A rental firm hires glass-handling machines to glaziers and façade crews. It needs a self-propelled vacuum glass lifter that one person steers on foot. It should take heavy panes from a stillage, carry them across a slab and set them in upright or overhead openings.

Hirers change weekly. Units get knocked, rained on and put away dirty, so wearing places must be renewable with ordinary tools. Panes must turn to any angle and swing at least 40° either way. No exhaust is allowed indoors, and charging is overnight from a 230 V socket. If one pump, hose or supply fails, the pane must stay held.

This is a middle-priced product. Cost matters, but so does every day off hire. The maker is a steel fabrication and machining shop. Tooling money covers two small tools for repeated parts, and nothing for large panels.

| Need | Target |
|---|---|
| Yearly volume | 200 |
| Payload, close in | 800 kg |
| Payload at least 2.1 m ahead of the front tyres | 330 kg |
| Lift height | 5 m |
| Hold on an upright pane (EN 13155) | at least 2 × load |
| Pane's middle off the grip's middle | up to 100 mm |
| Smallest pane | 850 × 1,300 mm |
| Sideways trim, wheels standing | ±40 mm |
| Opening to pass, unloaded | 1,300 × 2,050 mm |
| Parked length | at most 3,600 mm |
| Mass | at most 2,100 kg |
| Travel speed | at least 3.5 km/h |
| Panes per charge | 15 |

**Design reasoning**

**1. Five metres of lift from a 3.6 m machine**

A mast low enough for the opening needs several nested sections and gives no reach past the front wheels. A rigid boom with the reach I want makes the machine 4.8 m long. One 1,600 mm telescope stage would leave no overlap in a 1,570 mm outer tube. So the boom has two stages of 800 mm each, with 671 and 711 mm left between pads at full stroke.

The S355 tubes are 120 × 160 × 6, 90 × 130 × 6 and 60 × 100 × 12 mm. With the telescope home, an 800 kg pane (7.85 kN) hangs 1.16 m past the pads in the middle stage's mouth. That puts 9.1 kN m on the inner tube's 64,700 mm³, or 141 MPa. The head's weight adds about a fifth, making some 170 MPa against a yield of 355. The stages slide on shimmed acetal pads that a hirer's yard can replace.

**2. One lift cylinder**

With the boom level, the pane is 2.64 m from the pivot and asks 20.7 kN m; I estimate 7 more for the arm. A 90 mm bore at 190 bar pushes 121 kN. Its lever is 433 mm at level and 298 mm at 60°, giving 52 and 36 kN m. Two thinner cylinders would need twice the hoses and holding valves.

**3. Keeping the rear wheel on the ground**

Forward outriggers would stand where the wall is, so I use ballast behind. There are 26 steel plates, 20 mm thick and about 0.145 m² each. That is 23 kg a plate, which one person can load. The front axle is the tipping line. Level and fully out, I estimate tipping at 435 kg against the 330 kg rating.

A two-point pressure switch on the lift cylinder guards this: 125 bar with the telescope home, 97 bar otherwise. Two hand-swung legs put jacks 1.18 m either side for sideways support, and fold inside the wheels' width.

**4. Driving, and trimming by millimetres**

One steered drive wheel at the rear leaves the front axle free to slide. A driven front axle would have to carry its motor through that slide. At 424°/s on a 150 mm radius the wheel makes 4.0 km/h. Four solid tyres rated at 900 kg carry 665 kg each on average, even if the loaded machine stands on them alone.

For sideways trim the chassis moves ±50 mm on two 50 mm bars. A slide at the head would take its own weight off the payload. The 40/25 cylinder pulls 14.5 kN. Friction on the bars takes about 0.15 × 26 = 3.9 kN. The rest must scuff the rear tyre, or turn the machine about it.

**5. Tilting through 135°**

The cup face is 655 mm from the tilt pin, so the pane asks 5.1 kN m. A cylinder straight onto the yoke falls to cos 67.5° = 0.38 of its best leverage at both ends. A rocker and curved links hold 8.5 kN m or more from −66° to 44°. They drop to 5.9 at −90°, where 5.0 is asked.

**6. Swing and rotation that hold without power**

Both use self-locking worm gear motors with a spur stage. With the head pitched right up and swung 45°, the pane asks 7.85 × 0.42 × 0.707 = 2.3 kN m. The swing drive gives 2.95, and 3.69 at its current limit. Gripping 100 mm off-centre brings the pane's share to 2.9, so the head's own weight then draws on the peak. Switches end the swing at ±45° and steel blocks at ±47°.

Rotation gives 920 N m, which holds a pane 117 mm off-centre. A crossed roller ring carries the frame, and a rotary union lets it turn endlessly.

**7. Eight cups on two circuits**

Four cups with the same grip would be about 420 mm wide, and two side by side leave almost no margin on an 850 mm pane. Each 300 mm cup seals 0.065 m². At −65 kPa and friction 0.5, eight hold 16.9 kN in shear, 2.16 times the load. Each circuit has its own pump, tank, fuse and check valve, and feeds four cups. One alone holds 8.5 kN. The outer cups unbolt, leaving four that cover 744 × 1,140 mm.

**8. Power, hoses and rain**

- Two 12 V 150 Ah batteries feed the drive, a 2.2 kW hydraulic unit and the vacuum pumps. A 15 A charger is built in.
- Lift and tilt cylinders carry load-holding valves; the telescope cylinders have hose-burst valves.
- Oil hoses turn back in the left tray through steel bends. Vacuum lines and the head cable run in an energy chain on the right, then in a hanging coil.
- The emergency stop cuts motion and leaves vacuum and alarm alive.
- The switch box is sealed with foam. The hood is slotted round the lift cylinder, so rain can enter there, behind the electrical deck. The charger's 230 V lead passes close by, so a rubber apron round the cylinder must close the slot. The valve box's lever slots are open above the spool switches and need rubber gaiters.

**Making 200 a year**

- Plates: laser or plasma cut, welded, then bored in line, so weld distortion does not reach the pins.
- Tubes: sawn, and drilled in jigs.
- Main pins: 42CrMo4, turned, hardened and ground. The boom, rocker and yoke pivots run in greased bronze; the links and kingpin run in PTFE-lined bushes.
- Gears: hobbed, with induction-hardened teeth.
- Cup plates: 1,600 a year justify a gravity die, and their silicone pads the second tool. The plate's ribs and bosses have about 3° of draft, and the pad parts at its lip.
- Hood: rolled sheet with flat strips at the corners, because there is no press tool.
- Bought: cylinders, gear motors, drive unit, wheels, bearings, valves and electrics.

**Assembly and service**

1. Weld, bore and coat the chassis; press in bushes.
2. Fit side shift, axle and wheels, then lift cylinder, legs, drive wheel and tiller.
3. Fit tanks, batteries, power unit and deck, then ballast and control boxes.
4. Nest the boom stages on a bench, shim the pads, add cylinders and trays, and pin the boom to the column.
5. Fit tilt linkage, yoke, rotator, frame and cups.
6. Fit the hood last, then the apron over its slot. With the apron undone, six screws free the hood, and the slot lets it pass the cylinder on a finished machine.

**Check against the brief**

- 800 kg close in: met in drive forces and the inner tube; proof load to be tested.
- 330 kg at reach: the cup face reaches 2.41 m past the tyres; tipping to be tested. The pane alone puts 3.24 kN × 2.84 m on the middle tube's 83,400 mm³, or 110 MPa; the head and inner stage have to be added.
- 5 m lift: 5.07 m to the free cups with the head facing the ceiling. A pane's weight presses the sprung cups back by some 35 mm and the boom bends, so this is to be tested under load. Only some 33 mm is left for the bending, which must be worked out first. An upright pane's middle stops at 4.39 m; whether the firm's 5 m means that is still to be asked.
- Hold: 2.16 on dry glass; friction to be tested, above all wet. Twice the load takes 15.7 / (8 × 0.065 × 65) = 0.46, more than wet glass can be trusted for, so wet panes need a lower rating, worked out from that test.
- One failure: 8.5 kN against 7.85 leaves almost nothing, so to be tested. Without supply, check valves and tanks hold both circuits; a leak-down test must show for how long, and size the tanks. Over people, panes above 400 kg also take a strap. Beside people that is needed too: the cup frame must get anchors for a strap that can carry the pane, worn by every pane that is wet or above 400 kg. It costs time at each lift, and how it comes off in the opening has to be worked out.
- Off-centre grip: met for rotation; swing needs its peak torque, to be tested. Tilt at −90° then asks 5.4 of its 5.9 kN m, so the head's weight must be settled.
- Smallest pane: met for the cups, 744 × 1,140 mm. The bare rails still stand 167 mm past an 850 mm pane on each side, 85 mm behind its face, so a deep reveal can foul them. The fixed frame must end within 850 mm, with longer sliders for the outer cups; their bending has to be worked out.
- Trim: the stroke gives ±50 mm at the axle; the rear tyre's scuffing is to be tested.
- Swing: met, ±45°.
- Opening: met, about 1,150 × 1,840 mm with the boom 8° down, the head upright and the frame turned a quarter.
- Parked length: met, 3.2 m.
- Mass: specified at 1,650 kg, but my tally is nearer 1,860. To be weighed.
- Speed: 4.0 km/h by gearing; to be tested loaded.
- Charge: 15 × (2 min at 130 A + 2 min at 80 A) = 105 Ah of 150. To be tested. Emptied in an hour, lead-acid gives only about 60% of its 20-hour rating, or 90 Ah, so larger batteries are needed unless rests win back enough. Recharging takes 105 / 15 = 7 h plus losses and the slow finish, to be timed.
- Wearing places: mouth pads, outer front wheels and cups unscrew from outside. Inner front wheels come off with their hubs. Tail pads need the stages drawn out, and bushes a puller; a yard has to try both.
- Price: not costed; needed before release.

Two more weak spots remain. The drive unit's gear case clears the floor by only 32 mm, so thresholds need a ramp. With the telescope home, a pane flat on the floor would foul the front wheels, so it must be taken further out at the lower rating.

None of these changes is in the model that follows. The strap, the wet rating, the apron, the gaiters and the shorter frame all hold up its release.

design.py (build123d, millimetres) builds the pieces and their assembly, and ends with product, the parts list, where each made piece names the folder of its shop programs. Its other words: bodies: what moves as one, the first standing still; joins: how the copies of a body hold; joints: a tree, each at 0 in the pose drawn; stops: copies that meet at the end of a range; loops: pins that close a linkage; couples: gears, screws, belts and cables; rolls: how it runs on the floor; cables: drawn only; order: each copy with the way it comes from, and how far; show: about six seconds of the product at work; along: threaded on before the wire is fixed; bends: pressed aside as the other moves; carries: the load of its use; yearly: how many are made in a year; spec: the ratings, loads, sizes and flows of such a product; drives: what moves each axis; tools: tool points with their payload. Part 1 of 6:

FILE: design.py
"""Self-propelled vacuum glazing robot: 800 kg, eight cups, double telescope, 5 m lift."""

from collections import namedtuple
from contextlib import contextmanager
from functools import cache
from math import acos, asin, atan2, cos, degrees, dist, hypot, pi, radians, sin, sqrt, tan

from build123d import *


# The front axle is at x = 0 and the head points to -x. Pairs of sizes are (x, z).

LIFT, TILT, SWING, ROTATION, TILLER_RISE = -8, 33, -6, 3, 46
LIFT_RANGE, TILT_RANGE, SWING_STOP, STEER_RANGE, TILLER_DROP, LEG_SPREAD = (-25, 60), (-90, 45), 47, 80, 40, 90

# ---- Fits and pins
RUN, PRESS, CLOSE_IN, END_FLOAT = 0.06, 0.09, 0.06, 0.3  # off a running shaft; on a bush's seat; what its bore loses when pressed in; along a pin
BUSH_OD, BUSH_L, BUSH_FLANGE = {50: 60, 35: 42}, 20, 2.4  # greased bronze bushes by their bore
DRY_BUSH_OD, THRUST_WASHER = {50: 55, 30: 34}, (52, 78, 2)  # PTFE-lined bushes, ISO 3547, and their washer: 140 MPa without grease
FORK_SHIM, SHIM_OD, FORK_PLAY, EYE_PLAY = 1, {50: 62, 35: 45}, 0.2, 3  # each welded fork is shimmed to suit, 0 to 2 a side, with DIN 988 rings
BOSS_INSET = FORK_PLAY / 2 + FORK_SHIM + BUSH_FLANGE
CAP = {50: (64, 8, 10), 35: (48, 6, 8), 30: (48, 6, 8), 20: (32, 5, 6)}  # by the pin: diameter, thickness, screw
PIN_HEAD, KEEPER_D, KEEPER_L = 5, 5, 14  # a spring pin in the ear stands in a notch of the head, so that the pin can't turn
CLEAR = {3: 3.4, 4: 4.5, 5: 5.5, 6: 6.6, 8: 9, 10: 11, 12: 13.5, 16: 17.5}
PITCH = {3: 0.5, 4: 0.7, 5: 0.8, 6: 1, 8: 1.25, 10: 1.5, 12: 1.75, 16: 2, 20: 2.5}
G18 = (9.728, 0.907)  # G1/8 pipe thread, ISO 228
SWITCH_THREAD, SWITCH_L, SWITCH_GAP = (12, 1), 50, 1.5  # flush inductive switches M12 x 1, IEC 60947-5-2
TAPER_BORE, TAPER_OD, TAPER_T, TAPER_CUP, TAPER_SHOULDER = 40, 68, 19, 14.5, 52  # taper roller bearing 32008
CUP_SEAT, CONE_SEAT, SEAL_ROOM, BEARING_SHIM = TAPER_OD - 0.04, TAPER_BORE - 0.01, 11, 0.5  # P7, h6; the shim sets the play
CUP_DEPTH = SEAL_ROOM + TAPER_T

# ---- Chassis
NOSE, HALF, FLOOR_Z, FLOOR_T, SIDE_T, BULKHEAD_T = 230, 315, 130, 8, 6, 8
SOLE, INSIDE = FLOOR_Z + FLOOR_T, HALF - SIDE_T
TAIL_X, SKIRT_TOP, STERN_X, STERN_HALF = 1368, 185, 1520, 110
ARCH, ARCH_R, ARCH_LAP = (1045, -712), 1400, 22  # the sides' arched edge, and how far the hood laps over it
RAIL_Y, RAIL_T, RAIL_TOP, CROSS_X, CROSS_T, CROSS_TOP = 175, 25, 275, 1060, 25, 330
RAIL_MID, RAIL_HOLE_D, RAIL_HOLES = RAIL_Y + RAIL_T / 2, 80, [(500 + 120 * k, 204) for k in range(5)]
PIVOT, LEAN, COLUMN_D, COLUMN_W, COLUMN_T, WEB_T, WEB_INSET = (1630, 1255), 13, 200, 100, 15, 25, 7
SPINE_Z, SPINE_H, SPINE_WALL, SPINE_R, REAR_X, SPINE_CAP_T = 335, 200, 8, 10, 1910, 6
BALLAST_T, BALLAST_PLATES, BALLAST_BAR_D, BALLAST_HOLE = 20, 13, 30, 31
BALLAST_BARS = [(1578, 446), (1870, 446)]  # the front bar stands clear of the spine's weld
BALLAST_Y = COLUMN_W / 2 + BALLAST_T * BALLAST_PLATES
CONTACTOR_AT, CONTACTOR_PITCH = (1148, 476), 82
HOSE_HOLE, MOTOR_HOLE, INLET_HOLE, ISOLATOR_HOLE, EARTH_HOLE = (170, 630), (90, 166), (265, 600), (-265, 600), (265, 555)  # (y, z) in the rear bulkhead
HOSE_HOLE_D, FRONT_HOLE = 100, (-60, 338)
ACCESS_D = 52  # plugged holes through which the lift cylinder's foot is bored and pinned

# ---- Hood and nose cover
HOOD_T, HOOD_RISE, HOOD_HALF, HOOD_SWEEP, HOOD_END = 2.5, 72, 278, 34.5, 1412
SHOULDER_W, SHOULDER_T, HOOD_SLOT = 52, 3, (1090, 130)  # the slot is open to the rear, so the hood comes off past the cylinder
HOOD_STRIP = round(HOOD_RISE - HOOD_T - SHOULDER_W / sqrt(2) + 0.2, 1)
HOOD_SCREW_X = (277, 1033, 1372)
COVER_T, COVER_LINE, COVER_HEM = 2, [(NOSE - 2, 455), (85, 455), (-120, 335), (-120, 250)], 250
COVER_SCREWS = [(-105, 263), (200, 263)]

# ---- Front axle
TYRE_D, TYRE_W, RIM_D, RIM_DISC, WHEEL_Y, TREAD_BLOCKS = 400, 100, 220, 8, (365, 470), 26
WHEEL_BOLTS, WHEEL_CIRCLE, HUB_D, HUB_Y, HUB_FLANGE_D, HUB_FLANGE_T = 6, 135, 90, (306, 512), 165, 12
AXLE_Z = TYRE_D / 2
GUIDE_D, GUIDE_X, SHIFT, SHIFT_AT, SHIFT_BOLTS = 50, 70, 50, (20, 305), 20  # side shift
BLOCK_Y, BLOCK_T, BEAM_AT, BEAM_W = 256, 40, (-155, 165), 40
BLOCK_OUT = BLOCK_Y + BLOCK_T

# ---- Stabilizers
LEG_AT, LEG_W, LEG_WALL, LEG_R, LEG_NOSE, LEG_L, LEG_LOCK, LEG_JACK = (300, 378), 60, 8, 10, 38, 842, 85, 804  # LEG_AT is (x, y)
LUG_T, LEG_PIN_D, LEG_SLEEVE_D, JACK_NUT_D, JACK_D, JACK_L, JACK_FOOT_Z = 15, 30, 40, 32, 20, 300, 50
LOCK_D, LOCK_GRIP, LOCK_HOLE, LOCK_SLEEVE_D, LANYARD_HOLE = 16, 98, 16.2, 26, (50, -38)  # a clevis pin, to its cross hole; and where its lanyard is tied
R_CLIP_D, R_CLIP_L, R_CLIP_PULL, WELD_PLAY = 4, 78, 80, 0.3  # the pin's clip lies under the lower lug; the sleeves are turned under their holes
LEG_STOP, LEG_STOP_HOLE, LEG_STOP_L, LEG_WEB_L, LEG_WEB_T = (-LEG_W / 2 - 6, 40), 11.97, 90, 200, 10
LEG_GRIP = LEG_W + 2 + 2 * LUG_T
LEG_Z = FLOOR_Z + LEG_GRIP / 2
JACK_NUT_L, JACK_END_H, JACK_KNOB_Z = LEG_W + 10, 40, JACK_L - 6
JACK_TRAVEL = (-JACK_FOOT_Z, LEG_Z - JACK_NUT_L / 2 - JACK_FOOT_Z - JACK_END_H)  # down to the floor, up to the nut
GROMMET_D, GROMMET_AT = 32, (60, (SOLE + SKIRT_TOP) / 2)  # (y, z) in the skirt
CLIP_D, CLIP_RISE, CLIP_REACH = 25, 15.3, 21  # P-clips: the bundle, and its middle from the seat and from the screw

# ---- Steering and tiller
STEER_X, DRIVE_D, DRIVE_W, DRIVE_TOP, DRIVE_PLATE_T = 1790, 300, 110, 305, 16
DRIVE_BOLTS = [(x, y) for x in (-40, 40) for y in (76, 102)]
SPINE_CLIP_X, DRIVE_CLIP = 1625, (-45, -85)  # the drive motor's leads hang in a loop between two clips
HOUSING_D, HOUSING_Z, STOP_R, STOP_W = 82, (327, 543), 58, 20
STOP_ANGLE = STEER_RANGE + degrees(asin((STOP_W / 2 + 8) / STOP_R))
SPINDLE_END, SOCKET_D, SOCKET_TOP = 25, 76, 620
TILLER_AT, TILLER_W, TILLER_WALL, TILLER_TAIL, TILLER_LEGS, TILLER_CRANK, TILLER_R = (10, 685), 40, 3, 28, (180, 452), 28, 120
EAR_T, STRUT_FOOT, STRUT_TOP, STRUT_LUG_T, STRUT_SHOULDER = 10, (58, 553), (42, -34), 10, 10  # gas strut
TILLER_STOP, TILLER_STOP_D, TILLER_STOP_HOLE = 34, 10, 9.95  # a dowel between the horns of the ears
TILLER_SWITCH, TILLER_DEAD, TILLER_CAM_T = (-6, -42), 10, 6  # a switch in the right ear brakes the wheel in the tiller's first and last degrees
TILLER_GRIP = TILLER_W + 2 + 2 * EAR_T

# ---- Valve box and switch box
BOX_AT, BOX_L, BOX_W, BOX_H, BOX_T, BOX_LIP, BOX_TOP_T, BOX_FLOOR_T = (1555, 762), 280, 200, 296, 2.5, 24, 2, 4
BOX_BOLTS = [(x, z) for x in (-45, 45) for z in (68, 228)]
GASKET_T, GASKET_GAP, GASKET_W, EAVES = 3, 2, 10, 8  # the switch box is sealed with foam, and its top overhangs the door
DOOR_SCREWS = [(s * (BOX_L / 2 - 14), z) for s in (-1, 1) for z in (20, BOX_H / 2, BOX_H - 20)]
TOP_SCREWS, TOP_SCREW_DROP, CLINCH_HOLE = (40, 160), 12, 6.4  # for self-clinching nuts M5
LEVER_X, LEVER_Y, LEVER_Z, LEVER_THROW, KNOB_Z, KNOB_THREAD = [68 - 34 * k for k in range(4)], 120, 215, 8, 162, 16
VALVE_BOLTS, VALVE_PORTS = [(x, LEVER_Y) for x in (-50, 84)], [(x, LEVER_Y + s * 17) for x in LEVER_X for s in (-1, 1)]
BLOCK_BOLTS, PORT_Y, BLOCK_Z = (45, 155), [49 + 34 * k for k in range(4)], 105
PANEL_D = 22.5  # 22 mm control devices, IEC 60947-5-1
PANEL = {"Emergency stop": [(-80, 110)], "Key switch": [(-105, 45)], "Alarm lamp": [(-62, 35)], "Release button": [(-112, 170), (112, 170)],
         "Grip button": [(112, 115)], "Jog selector": [(-22, 165), (22, 165)], "Vacuum gauge": [(-10, 70), (70, 70)]}
BOARD_L, BOARD_W, BOARD_T, BOARD_AT, BOARD_STAND = 140, 150, 1.6, (62, 105), 10
BOARD_HOLES = [(x, y) for x in (-65, 65) for y in (-70, 70)]
BOARD_PLUGS = {"SUPPLY": (-48, -64), "PUMP 1": (-31, -64), "PUMP 2": (-14, -64), "BLOCK 1": (11, -64), "BLOCK 2": (43, -64),
               "STOP, KEY": (-44, 64), "ALARM": (-22, 64), "BUTTONS": (-3, 64), "SELECTORS": (24, 64), "CONTROLLER": (49, 64),
               "DRIVERS": (-44, 49), "LIMITS": (-14, 49), "HEAD RELAY": (8, 49)}
DRIVERS, DRIVER_PITCH, BOX_HOLE, BOX_HOLE_D = [(-100, 135), (-42, 135)], 84, (-80, 45), 60
HEAD_RELAY, RELAY_TAB = (-28, 52), 22
ENTRY_R, ENTRY_SIZES, HEAD_CABLE_D = 19, (8, 8, 8, 6, 6, 6, 6, 8, 8), 12  # the cables round the switch box's entry plate, and that in its middle

# ---- Under the hood
BATTERY, BATTERY_X, BATTERY_Y, STRAP_X = (483, 170, 240), 785, 86.5, 750
POCKET_PLAY, CHOCK, MAT_T = 5, (25, 330, 20), 8  # the mat lifts the batteries over the fillets
TERMINAL_X, BATTERY_TOP = BATTERY[0] / 2 - 50, SOLE + MAT_T + BATTERY[2]
DECK_X, DECK_HALF, DECK_T, DECK_RISE, PILLAR_X, ROW = (570, 1040), 290, 6, 150, (600, 1010), 870
DECK_Z = RAIL_TOP + DECK_RISE + DECK_T
DECK_UNITS = {"Traction controller": ([(ROW, 170)], 85), "Charger": ([(ROW, -140)], 125), "Vacuum pump": ([(700, -190), (700, 190)], 85),
              "Vacuum valve": ([(700, -50), (700, 50)], 50), "Main fuse": ([(ROW, 35)], 55)}  # places (x, y), and half the pitch of the feet
TERMINAL_ROOM = 32  # the deck is open over the terminals, and so far round them
PUMP_X, PUMP_FEET, PUMP_PLATE_T, PUMP_BOLTS, PUMP_AXIS = 400, 105, 8, [(-41, 30), (41, 30)], 95
TANK_D, TANK_WALL, TANK_L, TANK_X, TANK_Y, TANK_END_T, TANK_Z, TANK_FOOT = 89, 3, 420, 770, 255, 5, 62, 42

# ---- Boom, from its pivot; x runs back along it
BOOM_Z, BOOM_TAIL, BOOM_MOUTH, STROKE = 170, 135, -1435, 800
BOOM_TUBE, MIDDLE_TUBE, INNER_TUBE = (120, 160, 6, 12), (90, 130, 6, 12), (60, 100, 12, 16)  # width, height, wall, corner
MIDDLE_ENDS, INNER_ENDS = (-1515, 105), (-1650, 65)
BOOM_HALF, BOOM_TOP, BOOM_BOTTOM = BOOM_TUBE[0] / 2, BOOM_Z + BOOM_TUBE[1] / 2, BOOM_Z - BOOM_TUBE[1] / 2
PLATE_T, DOUBLER_D, DOUBLER_T, DOUBLER_SCREWS = 12, 140, 10, [(-48, 0), (48, 0)]
LIFT_EYE, LIFT_FOOT, LIFT_CLOSED, LIFT_STROKE = (-435, -28), (1150, 185), 860, 600
PEAK_EYE, PEAK_BASE, COLLAR_L = (-395, 372), (-495, -275), 230
PAD, PAD_T, PAD_WEAR, SHIM_T, PAD_SCREWS, COLLAR_PAD = (64, 60), 8, 2.5, 0.8, (-14, 14), (180, 100)  # wear pads
LONG_PAD, LONG_PAD_SCREWS = (160, PAD[1]), (*PAD_SCREWS, -110)  # on top of the middle stage's tail
BOOM_STRAP = (-900, -500, 96, 4)  # doubles the boom's top wall where that pad bears hardest: ends, width, thickness
COLLAR_LOBE, HOME_SWITCH_Z = (72, -98, 17), 3 - MIDDLE_TUBE[1] / 2  # the lobe from the mouth; the switch in the boom's cap sees the middle stage's wall
COLLAR_SCREWS = [(x, z) for z in (-38, 38) for x in (-66, -22, 22, 66)] + [(x, 0) for x in (-44, 0, 44)]
COLLAR_X = BOOM_MOUTH + COLLAR_PAD[0] / 2 + 10
TRAY_ENDS, TRAY_W, TRAY_Z, TRAY_T, TRAY_SCREWS = (-1190, -230), 62, (97, 172), 2, (-1150, -580, -290)
TRAY_MID = sum(TRAY_Z) / 2
CLAMP_X, CLAMP_SCREWS = (-1075, -720, -250), (-20, 20)  # pipe clamps, screwed to the left tray's face
PIPE_Y, PIPE_Z, PIPE_LAYER, PIPE_R, PIPE_BEND = (-89, -111), 118.5, 8.5, 38.5, -1130  # four bends of steel pipe 10 x 1.5 turn the hoses back in it, in two layers
CHAIN_Y, CHAIN_W, CHAIN_H, CHAIN_R, CHAIN_BEND, CHAIN_FOOT = 110, 40, 22, 70, -510, -1140  # energy chain in the right tray
CHAIN_PITCH, CHAIN_LINKS, CHAIN_INSIDE, CHAIN_TAB, CHAIN_SCREW = 30, (3, 30), (30, 17), 30, 24
CHAIN_LOW = TRAY_Z[0] + TRAY_T + CHAIN_H / 2
CHAIN_HIGH = CHAIN_LOW + 2 * CHAIN_R
LINE_OFF = 10.5  # the two vacuum lines in it lie each side of the head's cable
LINE_Y = [CHAIN_Y + s * LINE_OFF for s in (-1, 1)]
RAM_Y, RAM_Z, RAM_BLOCK, RAM_BOLTS, RAM_L, RAM_OUT, RAM_PLATE_X, RAM_PLATE_T, TIE_Y = 30, 294, (40, 58, 76), 25, 930, 48, -1438, 20, 17
EYE_REACH, EYE_R, EYE_T, EYE_FLOAT, FORK_T = 70, 33, 25, 3, 10  # a rod's eye floats on its pin as the pads wear, and is guided sideways by a fork
REAR_ROD_PIN, FRONT_ROD_PIN = (RAM_PLATE_X + RAM_L + RAM_OUT + EYE_REACH, RAM_Z), (RAM_PLATE_X - RAM_OUT - EYE_REACH, RAM_Z)
REAR_FORK_X, FRONT_FORK_X = -450, -1527
TIE_T, TONGUE_W, SEQUENCE_X, SEQUENCE_BOLTS, SEQUENCE_BLOCK, HOSE_CLIP_Z = 8, 34, -215, (-30, 30), (90, 70, 45), 270  # the sequence valve, from the tie

# ---- Tilt linkage, from the tilt pin
TILT_PIN, ROCKER_PIN, TRUNNION = (-1988, 100), (245, 43), (462, 285)
CHEEK_Y, CHEEK_REAR, TRUNNION_BOLTS, PACKER = 55, 463, 27, (110, 70)
YOKE_EAR, YOKE_EAR_ANGLE, ROCKER_L, LINK_L, LINK_BOW, LINK_W = 130, 76, 230, 305, 70, 54
LINK_Y, LINK_T, YOKE_Y, YOKE_T, TILT_CLOSED, TILT_STROKE = 16, 15, 32, 15, 125, 280
YOKE_OUT = YOKE_Y + YOKE_T

# ---- Swing and rotation; the kingpin is placed from the tilt pin, the rest from the kingpin
KINGPIN, JAW_GAP, JAW_T, JAW_HALF, THROAT = (-235, -20), 100, 20, 55, -88
# A spur stage: module, teeth of the wheel, face width; the pinion's shaft, collar, cap and parallel key (DIN 6885);
# its gear motor's hollow shaft, pilot, flange (d, t), drum (d, top), worm box (half width, reach, top), and screws (half pitch, size, length)
Stage = namedtuple("Stage", "module teeth width shaft collar cap key hollow pilot flange drum box screws")
SWING_STAGE = Stage(4, 66, 50, 45, 54, 50, (14, 9, 100), 60, 80, (190, 20), (150, 70), (45, 100, 130), (60, 12, 35))
ROTATION_STAGE = Stage(3, 80, 25, 35, 43, 35, (10, 8, 63), 45, 60, (134, 16), (104, 56), (34, 52, 106), (42, 8, 30))
PINION_TEETH, BACKLASH, REDUCER_NOSE, JOURNAL_D, JOURNAL_L = 17, 0.2, 14, 35, 22
SWING_CENTRES, ROTATION_CENTRES = (stage.module * (PINION_TEETH + stage.teeth) / 2 for stage in (SWING_STAGE, ROTATION_STAGE))
PINION_ANGLE, SWING_MOTOR_ANGLE, SWING_MOTOR_OFF, GUARD_HALF, GUARD_LEG, GUARD_T = 64, 45, 72, 46, 30, 3
SWING_PLATE_T, SWING_PLATE_R, SECTOR_BORE, SECTOR_HALF = 20, 107, 52, 360 * 10.5 / SWING_STAGE.teeth  # the sector ends two teeth past each stop
SWING_OUT = (JAW_GAP - FORK_PLAY) / 2 - FORK_SHIM - THRUST_WASHER[2]
SWING_IN = SWING_OUT - SWING_PLATE_T  # the sector lies on the lower plate, nearly 4 under the upper one
SECTOR_SCREWS, SECTOR_DOWELS, DOWEL_D, DOWEL_HOLE = (78, (-26, 0, 26)), (66, (-45, 45)), 16, 15.95  # radius, and angles from its middle
STOP_BLOCK, STOP_BLOCK_X, HORN_W, HORN_L = (30, 40, 20), -73, 26, (90, 106)  # a block on each swing plate meets the horns of its jaw
LIMIT_SWITCH, LIMIT_HOLE, LIMIT_HOLE_D = (92, 33), (-93, 31), 20  # a switch in each upper horn comes over a hole in the swing plate at 45 degrees, and opens
JUNCTION_AT, JUNCTION_LUGS = (75, 88), (-40, 40)  # under the lower jaw
DISC_X, DISC_D, DISC_T, RING_D, RING_ID, RING_T, REGISTER = -175, 290, 15, 306, 250, 30, 5
SLEW, SLEW_CIRCLES, SLEW_BOLTS, SLEW_SINK = (160, 295, 35), (184, 270), 12, (17.5, 10.8)  # crossed roller ring RU228: bore, outside, width; the outer ring is counterbored
HUB_PLATE_D, HUB_PLATE_T, HUB_BORE, GEAR_BORE, GEAR_CIRCLE, GEAR_BOLTS, GEAR_WEB, GEAR_RIM, GEAR_Z = 210, 10, 106, 118, 140, 8, 12, 200, 1.5
UNION_D, UNION_TAIL, UNION_FLATS, UNION_PORTS = 44, (40, 20), 36, (-10, 10)  # the union's spindle floats in the disc, and its flats keep it from turning

# ---- Cup frame, from its middle; the cups face -x
BAR, BAR_WALL, BAR_R, RAIL_Z, BAR_L, RAIL_L, SIDE_HOLE = 60, 3.6, 7, 170, 1000, 1184, 10
OUTER_Y, INNER_Y, RUNG_Y, CENTRE_PLATE = 633, 222, 470, (490, 384, 10)
SLEEVE, SLEEVE_L, SLIDER, SLIDER_L, SLIDER_HOLES = 70, 80, 50, 360, (60, 155, 250)  # 1.4 a side in each bore, for its seam and coat
FRAME_SHIM = 1  # chosen to suit: two are bonded into each sleeve and two onto each slider, and take up their play toward the pane
CUP_D, CUP_Z, CUP_STEMS, CUP_PORT, CUP_PLATE_D, CUP_PLATE_T, PAD_H, BOSS_H = 300, 420, 45, 58, 210, 6, 22, 31
STEM_D, STEM_L, STEM_THREAD, STEM_WASHER = 16, 90, (12, 18), (13, 24, 2.5)  # shoulder screws, guided in both walls of the bar
SPRING_D, SPRING_WIRE, SPRING_COILS, SPRING_FREE, SPRING_L = 30, 2.5, 3, 42, STEM_L - BAR + STEM_WASHER[2]  # each stands on its boss, round the washer
CUP_HOLLOW = [(CUP_D / 2 - 6, -PAD_H), (CUP_PLATE_D / 2 - 2, -8), (CUP_PLATE_D / 2 - 29, -7), (CUP_PLATE_D / 2 - 30, 0)]
GROOVES, GROOVE_W, GROOVE_DEPTH, GROOVE_R = 12, 5, 2, 137  # they lead the vacuum past the seat to a ring just inside the lip
CUP_LIP = STEM_L - BAR / 2 + STEM_WASHER[2] + BOSS_H + PAD_H
FRAME_X = DISC_X - DISC_T - RING_T - SLEW[2] - HUB_PLATE_T - CENTRE_PLATE[2] - BAR / 2

SIDES = (-1, 1)
UP, DOWN, FORE, AFT, LEFT, RIGHT = (0, 0, 1), (0, 0, -1), (-1, 0, 0), (1, 0, 0), (0, -1, 0), (0, 1, 0)


# ======================================================================== Sketching aids

def polar(r, angle, centre=(0, 0)):
    return centre[0] + r * cos(radians(angle)), centre[1] + r * sin(radians(angle))


def ring_of(d, count, start=0):
    return [polar(d / 2, start + 360 * k / count) for k in range(count)]


def square_of(half):
    return [(a * half, b * half) for a in SIDES for b in SIDES]


def bearing(a, b):
    return degrees(atan2(b[1] - a[1], b[0] - a[0]))


def column_x(z, offset):
    """x at height z of the line that leans with the column, offset behind its middle."""
    return PIVOT[0] - (PIVOT[1] - z) * tan(radians(LEAN)) + offset / cos(radians(LEAN))


def on_arch(x, r):
    return x, ARCH[1] + sqrt(r * r - min(x - ARCH[0], 0) ** 2)


def outline(*posts):
    """A face drawn tight, anticlockwise, round corners (x, y) and circles (x, y, r); a negative r is a hollow."""
    posts = [(*p, 0)[:3] for p in posts]
    runs = []
    for a, b in zip(posts, posts[1:] + posts[:1]):
        heading = bearing(a, b) + degrees(asin(max(-1, min(1, round((a[2] - b[2]) / dist(a[:2], b[:2]), 12)))))
        runs.append((polar(a[2], heading - 90, a), polar(b[2], heading - 90, b), heading))
    edges = []
    for post, before, (start, end, heading) in zip(posts, runs[-1:] + runs, runs):
        if post[2]:
            sweep = (heading - before[2]) % 360 if post[2] > 0 else -((before[2] - heading) % 360)
            edges.append(Edge.make_three_point_arc(before[1], polar(post[2], before[2] + sweep / 2 - 90, post), start))
        if dist(start, end) > 1e-4:
            edges.append(Edge.make_line(start, end))
    return Face(Wire(edges))


def upright(x=0, z=0, y=0):
    """The side elevation as sketch plane, with the piece's origin at (x, z); it extrudes toward -y."""
    return Plane(origin=(-x, y, -z), x_dir=AFT, z_dir=LEFT)


def circles(d, *spots):
    """Round holes in the sketch at hand."""
    with Locations(*spots):
        Circle(d / 2, mode=Mode.SUBTRACT)


def keeper_x(size):
    return 1 - CAP[size][0] / 2


def pin_holes(size, *spots):
    """Bores for pins in the sketch at hand, each with the hole for its keeper."""
    circles(size, *spots)
    circles(KEEPER_D, *[(x + keeper_x(size), y) for x, y in spots])


def drill(d, way, depth, *spots, sink=0):
    """Holes in the part at hand, from each spot along way; sink is the screw size of a countersink."""
    for spot in spots:
        add(Solid.make_cylinder(d / 2, depth, Plane(spot, z_dir=way)), mode=Mode.SUBTRACT)
        if sink:
            add(Solid.make_cone(1.13 * sink, d / 2, 1.13 * sink - d / 2, Plane(spot, z_dir=way)), mode=Mode.SUBTRACT)


def rod(d, a, b, mode=Mode.ADD):
    add(Solid.make_cylinder(d / 2, dist(a, b), Plane(a, z_dir=Vector(b) - Vector(a))), mode=mode)


def block(a, b, r=0, mode=Mode.ADD):
    solid = Solid.make_box(*(abs(q - p) for p, q in zip(a, b)), Plane(tuple(map(min, a, b))))
    add(solid.fillet(r, solid.edges()) if r else solid, mode=mode)


def turn(*profile, mode=Mode.ADD):
    """Revolves a profile of (radius, z) about Z."""
    revolve(Plane.XZ * outline(*profile), Axis.Z, mode=mode)


def rounded(w, h, r):
    return outline(*[(a * (w / 2 - r), b * (h / 2 - r), r) for a, b in ((1, -1), (1, 1), (-1, 1), (-1, -1))])


def hollow_section(w, h, wall, r):
    return Face(rounded(w, h, r).outer_wire(), [rounded(w - 2 * wall, h - 2 * wall, r - wall).outer_wire()])


def folded(points, t, r):
    """The section of sheet t thick, folded with inner radius r; the points are its right-hand face."""
    headings = [bearing(a, b) for a, b in zip(points, points[1:])]
    bends = []
    for corner, h0, h1 in zip(points[1:], headings, headings[1:]):
        angle = (h1 - h0 + 180) % 360 - 180
        radius = r + t if angle > 0 else -r
        bends.append((*polar(radius / cos(radians(angle / 2)), h0 + angle / 2 + 90, corner), radius))
    return outline(points[0], *bends, points[-1], polar(t, headings[-1] + 90, points[-1]),
                   *[(x, y, t - radius) for x, y, radius in bends[::-1]], polar(t, headings[0] + 90, points[0]))


def tooth_wheel(module, teeth):
    """An involute spur wheel, 20 degrees, with a tooth on +X."""
    pitch_r = module * teeth / 2
    base_r, root_r, tip_r = pitch_r * cos(radians(20)), pitch_r - 1.25 * module, pitch_r + module
    involute = lambda r: tan(acos(min(base_r / r, 1))) - acos(min(base_r / r, 1))
    half = lambda r: degrees((pi * module / 2 - BACKLASH) / (2 * pitch_r) + involute(pitch_r) - involute(r))
    low = max(base_r, root_r)
    radii = [low + (tip_r - low) * k / 5 for k in range(6)]
    fillet_r = module / 2 if low > root_r else 0  # the hob's tip rounds a pinion's roots
    foot = half(low) + degrees(asin(fillet_r / (root_r + fillet_r)))
    edges = []
    for k in range(teeth):
        mid, step = 360 * k / teeth, 360 / teeth
        for s in SIDES:
            edges.append(Edge.make_spline([Vector(polar(r, mid + s * half(r))) for r in radii]))
            if fillet_r:
                neck = polar(sqrt(root_r * (root_r + 2 * fillet_r)), mid + s * half(low))
                edges.append(Edge.make_line(polar(low, mid + s * half(low)), neck))
                edges.append(Edge.make_tangent_arc(neck, polar(-1, mid + s * half(low)), polar(root_r, mid + s * foot)))
        edges.append(Edge.make_three_point_arc(*(polar(tip_r, mid + s * half(tip_r)) for s in (-1, 0, 1))))
        edges.append(Edge.make_three_point_arc(*(polar(root_r, mid + a) for a in (foot, step / 2, step - foot))))
    return Face(Wire(edges))


def round_tube(section, x, gap=0):
    """Four places on the faces of a boom section, or gap outside them: top, left, bottom, right."""
    w, h = section[0] / 2 + gap, section[1] / 2 + gap
    return [Plane((x, y * w, z * h), x_dir=AFT, z_dir=(0, y, z)) for y, z in ((0, 1), (-1, 0), (0, -1), (1, 0))]


def pad_screws(face):
    return [face.from_local_coords((x, 0, 0)) for x in PAD_SCREWS]


# ======================================================================== Chassis

def make_floor_plate():
    with BuildPart() as p:
        with BuildSketch(Plane((-NOSE, 0, 0))):
            add(outline((NOSE, -HALF), (TAIL_X, -HALF), (STERN_X, -STERN_HALF), (STERN_X, STERN_HALF), (TAIL_X, HALF), (NOSE, HALF)))
            circles(8, *[(TANK_X + a * (TANK_L / 2 + TANK_FOOT - 11), b * TANK_Y) for a in SIDES for b in SIDES])
        extrude(amount=FLOOR_T)
    return p.part


def make_side_plate():
    edge, top = 6 - COLUMN_D / 2, ARCH[1] + ARCH_R + ARCH_LAP
    with BuildPart() as p:
        with BuildSketch(upright(NOSE, SOLE)):
            add(outline((NOSE, SOLE), (TAIL_X, SOLE), (TAIL_X, SKIRT_TOP), (column_x(SKIRT_TOP, edge), SKIRT_TOP), (column_x(top, edge), top),
                        (*ARCH, ARCH_R + ARCH_LAP), on_arch(NOSE, ARCH_R + ARCH_LAP)))
            circles(6, *[on_arch(x, ARCH_R + ARCH_LAP / 2) for x in HOOD_SCREW_X])
            circles(CLEAR[8], *[(CONTACTOR_AT[0] + s * CONTACTOR_PITCH / 2, CONTACTOR_AT[1]) for s in SIDES])
            circles(ACCESS_D, LIFT_FOOT)
        extrude(amount=SIDE_T / 2, both=True)
    return p.part


def make_skirt():
    ends = [(TAIL_X + 5, HALF - 8), (STERN_X, STERN_HALF)]
    with BuildPart() as p:
        with BuildSketch(Plane((-STERN_X, 0, 0))):
            add(folded([(x, -y) for x, y in ends] + ends[::-1], SIDE_T, 8))
        extrude(amount=SKIRT_TOP - SOLE)
        drill(GROMMET_D, FORE, 20, (0, GROMMET_AT[0], GROMMET_AT[1] - SOLE))  # the drive motor's leads
    return p.part


def make_rail():
    with BuildPart() as p:
        with BuildSketch(upright(0, AXLE_Z)):
            add(outline((-100, SOLE + 16, 16), (CROSS_X, SOLE), (CROSS_X, RAIL_TOP), (105, RAIL_TOP + 20, -20), (SHIFT_AT[0] + 28, SHIFT_AT[1] + 22, 20),
                        (SHIFT_AT[0] - 28, SHIFT_AT[1] + 22, 20), (-106, RAIL_TOP - 6, 10)))
            circles(BUSH_OD[GUIDE_D], (-GUIDE_X, AXLE_Z), (GUIDE_X, AXLE_Z))
            circles(28, SHIFT_AT)
            circles(RAIL_HOLE_D, *RAIL_HOLES)
            circles(6, *COVER_SCREWS)
        extrude(amount=RAIL_T / 2, both=True)
        drill(CLEAR[8], RIGHT, RAIL_T, *[(SHIFT_AT[0] + x, -RAIL_T / 2, SHIFT_AT[1] - AXLE_Z + z) for x, z in square_of(SHIFT_BOLTS)], sink=8)
        drill(8, DOWN, 30, *[(x, 0, RAIL_TOP - AXLE_Z) for x in (PUMP_X - PUMP_FEET, PUMP_X + PUMP_FEET, STRAP_X, *PILLAR_X)])
    return p.part


def make_front_bulkhead():
    top = on_arch(NOSE, ARCH_R + ARCH_LAP)[1] - SOLE
    with BuildPart() as p:
        with BuildSketch(Plane.YZ):
            Rectangle(2 * INSIDE, top, align=(Align.CENTER, Align.MIN))
            with Locations((-RAIL_MID, 0), (RAIL_MID, 0)):
                Rectangle(RAIL_T + 0.4, RAIL_TOP - SOLE + 0.1, align=(Align.CENTER, Align.MIN), mode=Mode.SUBTRACT)
            circles(HOSE_HOLE_D, (FRONT_HOLE[0], FRONT_HOLE[1] - SOLE))
        extrude(amount=BULKHEAD_T)
    return p.part


def make_cross_plate():
    with BuildPart() as p:
        with BuildSketch(Plane.YZ):
            Rectangle(2 * INSIDE, CROSS_TOP - SOLE, align=(Align.CENTER, Align.MIN))
        extrude(amount=CROSS_T)
    return p.part


def up_lean(z):
    """How far up the rear bulkhead that height lies."""
    return (z - SOLE) / cos(radians(LEAN))


def make_rear_bulkhead():
    top, shoulder = up_lean(ARCH[1] + ARCH_R + HOOD_RISE - 7), up_lean(ARCH[1] + ARCH_R + HOOD_STRIP - 2)
    with BuildPart() as p:
        with BuildSketch(Plane.YZ):
            add(outline((-INSIDE, 0), (INSIDE, 0), (INSIDE, shoulder), (HOOD_HALF - 4, top), (4 - HOOD_HALF, top), (-INSIDE, shoulder)))
            circles(HOSE_HOLE_D, *[(s * HOSE_HOLE[0], up_lean(HOSE_HOLE[1])) for s in SIDES])
            for d, (y, z) in ((GROMMET_D, MOTOR_HOLE), (PANEL_D, INLET_HOLE), (PANEL_D, ISOLATOR_HOLE), (6, EARTH_HOLE)):
                circles(d, (y, up_lean(z)))
        extrude(amount=-BULKHEAD_T)
    return p.part


def make_cylinder_lug():
    face = -COLUMN_D / 2 - BULKHEAD_T
    with BuildPart() as p:
        with BuildSketch(upright(*LIFT_FOOT)):
            add(outline((CROSS_X + CROSS_T, SOLE), (column_x(SOLE, face), SOLE), (column_x(420, face), 420), (column_x(420, face) - 40, 420), (CROSS_X + CROSS_T, 270)))
            pin_holes(35, LIFT_FOOT)
        extrude(amount=10, both=True)
    return p.part


def make_column_plate():
    half, neck = COLUMN_D / 2, PIVOT[1] - 40
    with BuildPart() as p:
        with BuildSketch(upright(*PIVOT)):
            add(outline((column_x(SOLE, -half), SOLE), (column_x(SOLE, half), SOLE), (column_x(neck - 45, half), neck - 45), (*PIVOT, 80), (column_x(neck, -half), neck)))
            circles(80.4, PIVOT)
            circles(8, *[(BOX_AT[0] + x, BOX_AT[1] + z) for x, z in BOX_BOLTS])
        extrude(amount=COLUMN_T / 2, both=True)
    return p.part


def make_column_web():
    with BuildPart() as p:
        with BuildSketch(Plane.YZ):
            Rectangle(COLUMN_W - 2 * COLUMN_T, 1040, align=(Align.CENTER, Align.MAX))
        extrude(amount=WEB_T / 2, both=True)
    return p.part


def boss(d, bore, length):
    with BuildPart() as p:
        turn((bore / 2 + 0.5, 0), (d / 2 - 1, 0), (d / 2, 1), (d / 2, length - 1), (d / 2 - 1, length), (bore / 2 + 0.5, length), (bore / 2, length - 0.5), (bore / 2, 0.5))
    return p.part


def greased_boss(d, bore, length):
    """With a tapped hole for a grease nipple on +X, between its two bushes."""
    with BuildPart() as p:
        add(boss(d, bore, length))
        drill(6, FORE, d / 2, (d / 2, 0, length / 2))
    return p.part


def make_column_boss():
    return greased_boss(80, BUSH_OD[50], 2 * (BOOM_HALF - BOSS_INSET))


def make_spine():
    middle, length = SPINE_Z + SPINE_H / 2, REAR_X - SPINE_CAP_T - STEER_X
    with BuildPart() as p:
        extrude(Plane.YZ.offset(length) * hollow_section(COLUMN_W, SPINE_H, SPINE_WALL, SPINE_R), amount=-500)
        split(bisect_by=Plane((column_x(middle, COLUMN_D / 2) - STEER_X, 0, 0), z_dir=(1, 0, -tan(radians(LEAN)))))
        drill(HOUSING_D + 0.4, DOWN, SPINE_H, (0, 0, SPINE_H / 2))
        drill(BALLAST_BAR_D + 0.5, RIGHT, COLUMN_W, *[(x - STEER_X, -COLUMN_W / 2, z - middle) for x, z in BALLAST_BARS])
        drill(6, UP, SPINE_WALL, (SPINE_CLIP_X + CLIP_REACH - STEER_X, 0, -SPINE_H / 2))
    return p.part


def tube_cap(w, h, r, t):
    with BuildPart() as p:
        with BuildSketch():
            RectangleRounded(w, h, r)
        extrude(amount=t)
    return p.part


def make_spine_cap():
    return tube_cap(SPINE_H - 4, COLUMN_W - 4, SPINE_R - 2, SPINE_CAP_T)


def bearing_housing(d, length):
    """A tube with a seat for a 32008 cup and a shaft seal at each end."""
    seat, neck = CUP_SEAT / 2, TAPER_OD / 2 - 4
    with BuildPart() as p:
        turn((seat + 1, 0), (d / 2 - 1, 0), (d / 2, 1), (d / 2, length - 1), (d / 2 - 1, length), (seat + 1, length), (seat, length - 1), (seat, length - CUP_DEPTH),
             (neck, length - CUP_DEPTH), (neck, CUP_DEPTH), (seat, CUP_DEPTH), (seat, 1))
    return p.part


def make_steering_housing():
    return bearing_housing(HOUSING_D, HOUSING_Z[1] - HOUSING_Z[0])


def make_steering_stop():
    with BuildPart() as p:
        with BuildSketch():
            Rectangle(STOP_W, STOP_W)
        extrude(amount=-12)
    return p.part


def make_leg_lug():
    root = HALF - LEG_AT[1]
    with BuildPart() as p:
        with BuildSketch():
            add(outline((NOSE + 4 - LEG_AT[0], root), (LEG_LOCK + 50, root), (LEG_LOCK, 0, 26), (0, LEG_LOCK, 26), (*LEG_STOP, 24)))
            circles(LEG_PIN_D, (0, 0))
            circles(LOCK_HOLE, (LEG_LOCK, 0), (0, LEG_LOCK))
            circles(5, LANYARD_HOLE)
            circles(LEG_STOP_HOLE, LEG_STOP)
        extrude(amount=LUG_T / 2, both=True)
    return p.part


def make_leg_web():  # leads the upper lug's thrust from the side plate into the rail
    with BuildPart() as p:
        with BuildSketch():
            Rectangle(LEG_WEB_L, INSIDE - RAIL_Y - RAIL_T)
        extrude(amount=LEG_WEB_T / 2, both=True)
    return p.part


def make_ballast_plate():
    edge, top = 9 - COLUMN_D / 2, SPINE_Z + SPINE_H
    low = SKIRT_TOP + 2
    with BuildPart() as p:
        with BuildSketch(upright(*BALLAST_BARS[0])):
            with BuildLine():
                Polyline((1640, SPINE_Z + 2), (REAR_X, SPINE_Z + 2), (REAR_X, top), (column_x(top, edge), top), (column_x(low, edge), low), (1495, low))
                RadiusArc((1495, low), (1640, SPINE_Z + 2), 210)
            make_face()
            circles(BALLAST_HOLE, *BALLAST_BARS)
        extrude(amount=BALLAST_T / 2, both=True)
    return p.part


def tapped_bar(section, length, thread):
    """A bar along Z about the origin, tapped at both ends."""
    with BuildPart() as p:
        extrude(section, amount=length / 2, both=True)
        for s in SIDES:
            drill(thread, (0, 0, -s), 3 * thread, (0, 0, s * length / 2))
    return p.part


def make_ballast_bar():
    return tapped_bar(Circle(BALLAST_BAR_D / 2), 2 * BALLAST_Y - 6, CAP[50][2])  # short of the stack, whatever its plates' thickness


# ======================================================================== Hood, nose cover and boxes

def hood_sheet():
    outer = ARCH_R + HOOD_RISE
    inner = outer - HOOD_T
    with BuildPart() as p:
        with BuildSketch(upright(ARCH[0], ARCH[1] + outer)):
            add(outline(polar(inner, 90 + HOOD_SWEEP, ARCH), (*ARCH, -inner), on_arch(HOOD_END, inner), on_arch(HOOD_END, outer), (*ARCH, outer), polar(outer, 90 + HOOD_SWEEP, ARCH)))
        extrude(amount=HOOD_HALF, both=True)
    return p.part


def hood_slot():
    front, width = HOOD_SLOT
    return Pos(HOOD_END - ARCH[0], 0) * rounded(2 * (HOOD_END - front), width, 30)


def make_hood_top():
    with BuildPart() as p:
        add(hood_sheet())
        extrude(hood_slot(), amount=HOOD_T, dir=DOWN, mode=Mode.SUBTRACT)
    return p.part


SHOULDER_AT = (HOOD_HALF + (SHOULDER_W + SHOULDER_T) / 2 / sqrt(2), ARCH_R + HOOD_RISE - HOOD_T - (SHOULDER_W - SHOULDER_T) / 2 / sqrt(2))  # y and radius


def make_hood_shoulder_right():
    with BuildPart() as p:
        with BuildSketch(Plane.YZ) as bar:
            Rectangle(SHOULDER_W, SHOULDER_T, rotation=-45)
        extrude(amount=HOOD_END - ARCH[0])
        revolve(bar.sketch, Axis((0, 0, -SHOULDER_AT[1]), LEFT), HOOD_SWEEP)
    return p.part


def make_hood_shoulder_left():
    with BuildPart() as p:
        add(mirror(make_hood_shoulder_right(), Plane.XZ, mode=Mode.PRIVATE))
    return p.part


def make_hood_strip():
    top = ARCH_R + HOOD_STRIP
    with BuildPart() as p:
        with BuildSketch(upright(ARCH[0], ARCH[1] + ARCH_R)):
            add(outline(on_arch(NOSE + 2, ARCH_R), (*ARCH, -ARCH_R), on_arch(HOOD_END, ARCH_R), on_arch(HOOD_END, top), (*ARCH, top), on_arch(NOSE + 2, top)))
            circles(CLEAR[6], *[on_arch(x, ARCH_R + ARCH_LAP / 2) for x in HOOD_SCREW_X])
        extrude(amount=HOOD_T / 2, both=True)
    return p.part


def make_hood_lip():
    drop = HOOD_RISE - HOOD_STRIP
    with BuildPart() as p:
        with BuildSketch(Plane.YZ):
            add(outline((-HALF - HOOD_T, -drop), (HALF + HOOD_T, -drop), (HOOD_HALF + 1, 0), (-HOOD_HALF - 1, 0)))
        extrude(amount=-HOOD_T)
    return p.part


def make_nose_top():
    with BuildPart() as p:
        with BuildSketch(upright(*COVER_LINE[1])):
            add(folded(COVER_LINE, COVER_T, 3))
        extrude(amount=RAIL_Y + RAIL_T, both=True)
    return p.part


def make_nose_side():
    with BuildPart() as p:
        with BuildSketch(upright(*COVER_LINE[1])):
            add(outline(*COVER_LINE, (COVER_LINE[0][0], COVER_HEM)))
            with Locations((SHIFT_AT[0], COVER_HEM)):
                SlotCenterToCenter(2 * (SHIFT_AT[1] - COVER_HEM), 32, rotation=90, mode=Mode.SUBTRACT)
            circles(CLEAR[6], *COVER_SCREWS)
        extrude(amount=COVER_T / 2, both=True)
    return p.part


# A box is drawn from the middle of its foot on the column, with its door toward +y.
def box_shell(valve_block):
    half = BOX_L / 2
    with BuildPart() as p:
        with BuildSketch():
            add(folded([(BOX_LIP - half, BOX_W), (-half, BOX_W), (-half, 0), (half, 0), (half, BOX_W), (half - BOX_LIP, BOX_W)], BOX_T, 2.5))
        extrude(amount=BOX_H)
        drill(CLEAR[8], RIGHT, BOX_T, *[(x, 0, z) for x, z in BOX_BOLTS])
        drill(CLINCH_HOLE, LEFT, BOX_T, *[(x, BOX_W, z) for x, z in DOOR_SCREWS])
        drill(CLINCH_HOLE, AFT, BOX_L, *[(-half, y, BOX_H - TOP_SCREW_DROP) for y in TOP_SCREWS])
        if valve_block:
            drill(CLEAR[6], AFT, BOX_T, *[(-half, y, BLOCK_Z) for y in BLOCK_BOLTS])
    return p.part


def make_valve_box():
    return box_shell(True)


def make_switch_box():
    return box_shell(False)


def box_floor(*patterns):
    with BuildPart() as p:
        with BuildSketch():
            with Locations((0, BOX_W / 2)):
                RectangleRounded(BOX_L - 2 * BOX_T - 0.4, BOX_W - 2 * BOX_T - 0.4, 3)
            with Locations((0, BOX_W)):  # a sill between the lips, for the door
                Rectangle(BOX_L - 2 * BOX_LIP - 0.4, BOX_LIP, align=(Align.CENTER, Align.MAX))
            for d, spots in patterns:
                circles(d, *spots)
        extrude(amount=BOX_FLOOR_T)
    return p.part


def make_valve_box_floor():
    return box_floor((CLEAR[8], VALVE_BOLTS), (18, VALVE_PORTS), (BOX_HOLE_D, [BOX_HOLE]))


def make_switch_box_floor():
    return box_floor((3, [(BOARD_AT[0] + x, BOARD_AT[1] + y) for x, y in BOARD_HOLES]),
                     (4, [(x, y + s * DRIVER_PITCH / 2) for x, y in DRIVERS for s in SIDES] + [(HEAD_RELAY[0], HEAD_RELAY[1] - RELAY_TAB)]), (BOX_HOLE_D, [BOX_HOLE]))


def box_top(cutouts, eaves=0):
    half, drop = BOX_L / 2 + BOX_TOP_T, TOP_SCREW_DROP + 9
    with BuildPart() as p:
        with BuildSketch(upright()):
            add(folded([(half, -drop), (half, BOX_TOP_T), (-half, BOX_TOP_T), (-half, -drop)], BOX_TOP_T, 2))
        extrude(amount=-BOX_W - BOX_TOP_T - eaves)
        drill(CLEAR[5], AFT, 2 * half, *[(-half, y, -TOP_SCREW_DROP - GASKET_GAP) for y in TOP_SCREWS])
        extrude(cutouts, amount=BOX_TOP_T, mode=Mode.SUBTRACT)
    return p.part


def make_valve_box_top():
    throw = (BOX_H + GASKET_GAP + BOX_TOP_T - LEVER_Z) * tan(radians(LEVER_THROW))
    with BuildSketch() as slots, Locations(*[(x, LEVER_Y) for x in LEVER_X]):
        SlotCenterToCenter(2 * throw - 2, 10, rotation=90)
    return box_top(slots.sketch)


def make_switch_box_top():
    with BuildSketch() as seats, Locations(*[spot for spots in PANEL.values() for spot in spots]):
        Circle(PANEL_D / 2)
    return box_top(seats.sketch, EAVES)


def make_box_door():
    with BuildPart() as p:
        with BuildSketch(upright()):
            with Locations((0, BOX_H / 2)):
                RectangleRounded(BOX_L - 2, BOX_H, 3)
            circles(CLEAR[5], *DOOR_SCREWS)
        extrude(amount=-BOX_TOP_T)
    return p.part


def make_top_gasket():
    wide = BOX_W + GASKET_GAP + BOX_TOP_T
    with BuildPart() as p:
        with BuildSketch(), Locations((0, wide / 2)):
            RectangleRounded(BOX_L - 1, wide, 2)
            RectangleRounded(BOX_L - 1 - 2 * GASKET_W, wide - 2 * GASKET_W, 4, mode=Mode.SUBTRACT)
        extrude(amount=-GASKET_T)
    return p.part


def make_door_gasket():
    with BuildPart() as p:
        with BuildSketch(upright()):
            with Locations((0, BOX_H / 2)):
                RectangleRounded(BOX_L - 2, BOX_H, 3)
                RectangleRounded(BOX_L - 2 * BOX_LIP, BOX_H - 2 * GASKET_W, 4, mode=Mode.SUBTRACT)
            circles(CLEAR[5], *DOOR_SCREWS)
        extrude(amount=GASKET_T)
    return p.part


def make_relay_board():
    with BuildPart() as p:
        with BuildSketch():
            Rectangle(BOARD_L, BOARD_W)
            circles(3.2, *BOARD_HOLES)
        extrude(amount=BOARD_T)
    return p.part

# ======================================================================== Under the hood

def make_deck():
    with BuildPart() as p:
        with BuildSketch(Plane((-DECK_X[0], 0, 0))):
            with Locations((sum(DECK_X) / 2, 0)):
                RectangleRounded(DECK_X[1] - DECK_X[0], 2 * DECK_HALF, 20)
            circles(CLEAR[8], *[(x, s * RAIL_MID) for x in PILLAR_X for s in SIDES])
            circles(6, *[(x + a, y + b) for name in DECK_UNITS for x, y in DECK_UNITS[name][0] for a, b in feet(name)])
            with Locations(*[(BATTERY_X + s * (TERMINAL_X + 2 * TERMINAL_ROOM), 0) for s in SIDES]):
                RectangleRounded(6 * TERMINAL_ROOM, 2 * (BATTERY_Y + TERMINAL_ROOM), 15, mode=Mode.SUBTRACT)
        extrude(amount=-DECK_T)
    return p.part


def feet(name):
    half = DECK_UNITS[name][1]
    return [(0, s * half) if name in ("Charger", "Traction controller", "Vacuum pump") else (s * half, 0) for s in SIDES]


def make_battery_chock():
    with BuildPart() as p:
        Box(*CHOCK)
    return p.part


def make_battery_mat():
    with BuildPart() as p:
        with BuildSketch():
            RectangleRounded(BATTERY[0] - 8, CHOCK[1], 10)
        extrude(amount=MAT_T)
    return p.part


def make_battery_strap():
    with BuildPart() as p:
        with BuildSketch():
            RectangleRounded(40, 2 * RAIL_MID + 32, 8)
            circles(CLEAR[8], (0, -RAIL_MID), (0, RAIL_MID))
        extrude(amount=6)
    return p.part


def make_pump_plate():
    with BuildPart() as p:
        with BuildSketch():
            RectangleRounded(2 * PUMP_FEET + 36, 2 * RAIL_MID + 32, 10)
            circles(CLEAR[8], *[(a * PUMP_FEET, b * RAIL_MID) for a in SIDES for b in SIDES])
            circles(CLEAR[10], *PUMP_BOLTS)
        extrude(amount=PUMP_PLATE_T)
    return p.part


def make_tank_shell():
    with BuildPart() as p:
        with BuildSketch():
            Circle(TANK_D / 2)
            circles(TANK_D - 2 * TANK_WALL, (0, 0))
        extrude(amount=TANK_L / 2, both=True)
    return p.part


def make_tank_end():
    with BuildPart() as p:
        with BuildSketch(upright()):
            add(folded([(0, TANK_Z + TANK_D / 2 + 6), (0, 0), (TANK_FOOT, 0)], TANK_END_T, 5))
        extrude(amount=TANK_D / 2 + 6, both=True)
        drill(CLEAR[8], UP, TANK_END_T, (TANK_FOOT - 11, 0, 0))
        drill(G18[0], AFT, TANK_END_T, (0, 0, TANK_Z + 20))
    return p.part


# ======================================================================== Pins and bushes

def pin(d, grip, keyed=True):
    """Headed pin, tapped for its cap; the head bears on z = 0, and has the keeper's notch on -X."""
    r, head, length, screw = (d - RUN) / 2, CAP[d][0] / 2, grip + END_FLOAT, CAP[d][2]
    with BuildPart() as p:
        turn((0, -length), (r - 1, -length), (r, 1 - length), (r, 0), (head, 0), (head, PIN_HEAD - 1), (head - 1, PIN_HEAD), (0, PIN_HEAD))
        drill(screw, UP, 3 * screw + 2, (0, 0, -length))
        if keyed:
            with BuildSketch(), Locations((keeper_x(d) - 5, 0)):
                SlotCenterToCenter(10, KEEPER_D + 0.5)
            extrude(amount=PIN_HEAD, mode=Mode.SUBTRACT)
    return p.part


def make_pivot_pin():
    return pin(50, 2 * (BOOM_HALF + PLATE_T + DOUBLER_T))


def make_kingpin():
    return pin(50, JAW_GAP + 2 * JAW_T)


def make_lift_pin():
    return pin(35, 2 * (BOOM_HALF + PLATE_T))


def make_tilt_pin():
    return pin(35, 2 * (CHEEK_Y + PLATE_T))


def make_link_pin():
    return pin(30, 2 * YOKE_OUT)


def make_leg_pin():
    return pin(LEG_PIN_D, LEG_GRIP, keyed=False)


def make_tiller_pin():
    return pin(20, TILLER_GRIP, keyed=False)


def cap(size):
    d, t, screw = CAP[size]
    with BuildPart() as p:
        turn((0, 0), (d / 2, 0), (d / 2, t - 1), (d / 2 - 1, t), (0, t))
        drill(CLEAR[screw], DOWN, t, (0, 0, t), sink=screw)
    return p.part


def make_large_cap():
    return cap(50)


def make_medium_cap():
    return cap(35)


def make_small_cap():
    return cap(20)


def flanged_bush(bore):
    r, seat = (bore + CLOSE_IN) / 2, (BUSH_OD[bore] + PRESS) / 2
    with BuildPart() as p:
        turn((r + 0.5, -BUSH_L), (seat - 0.5, -BUSH_L), (seat, 1 - BUSH_L), (seat, 0), (seat + 6, 0), (seat + 6, BUSH_FLANGE - 0.8), (seat + 5.2, BUSH_FLANGE), (r + 0.5, BUSH_FLANGE), (r, BUSH_FLANGE - 0.5), (r, 0.5 - BUSH_L))
    return p.part


def make_large_bush():
    return flanged_bush(50)


def make_medium_bush():
    return flanged_bush(35)


# ======================================================================== Front axle and stabilizers

def make_end_block():
    with BuildPart() as p:
        with BuildSketch(upright(0, AXLE_Z)):
            add(outline((*BEAM_AT, 30), (GUIDE_X, AXLE_Z - 10, 45), (GUIDE_X, AXLE_Z + 5, 45), (*SHIFT_AT, 28)))
            circles(GUIDE_D, (-GUIDE_X, AXLE_Z), (0, AXLE_Z), (GUIDE_X, AXLE_Z))
            circles(CLEAR[10], BEAM_AT, SHIFT_AT)
        extrude(amount=BLOCK_T / 2, both=True)
    return p.part


def make_guide_bar():
    return tapped_bar(Circle((GUIDE_D - RUN) / 2), 2 * BLOCK_OUT, CAP[50][2])


def make_axle_beam():
    return tapped_bar(Rectangle(BEAM_W, BEAM_W), 2 * BLOCK_Y, 10)


STUB_SEAT = HUB_Y[0] + SEAL_ROOM - BLOCK_Y, HUB_Y[1] - SEAL_ROOM - BEARING_SHIM - BLOCK_Y


def make_stub_axle():
    r, collar, (shoulder, end) = CONE_SEAT / 2, TAPER_SHOULDER / 2, STUB_SEAT
    spigot = (GUIDE_D - RUN) / 2
    with BuildPart() as p:
        turn((0, 4), (spigot - 1, 4), (spigot, 5), (spigot, BLOCK_T + 0.5), (collar, BLOCK_T + 0.5), (collar, shoulder), (r, shoulder), (r, end - 1), (r - 1, end), (0, end))
        drill(CAP[50][2], DOWN, 30, (0, 0, end))
    return p.part


def make_axle_cap():
    """Its neck holds the outer cone and runs in the seal."""
    (d, t, screw), neck = CAP[50], TAPER_SHOULDER / 2
    top = SEAL_ROOM + 1 + t
    with BuildPart() as p:
        turn((0, 0), (neck - 1, 0), (neck, 2), (neck, top - t), (d / 2, top - t), (d / 2, top - 1), (d / 2 - 1, top), (0, top))
        drill(CLEAR[screw], DOWN, top, (0, 0, top), sink=screw)
    return p.part


def make_hub():
    return bearing_housing(HUB_D, HUB_Y[1] - HUB_Y[0])


def make_hub_flange():
    with BuildPart() as p:
        with BuildSketch():
            Circle(HUB_FLANGE_D / 2)
            circles(HUB_D + 0.4, (0, 0))
            circles(12, *ring_of(WHEEL_CIRCLE, WHEEL_BOLTS))
        extrude(amount=HUB_FLANGE_T)
    return p.part
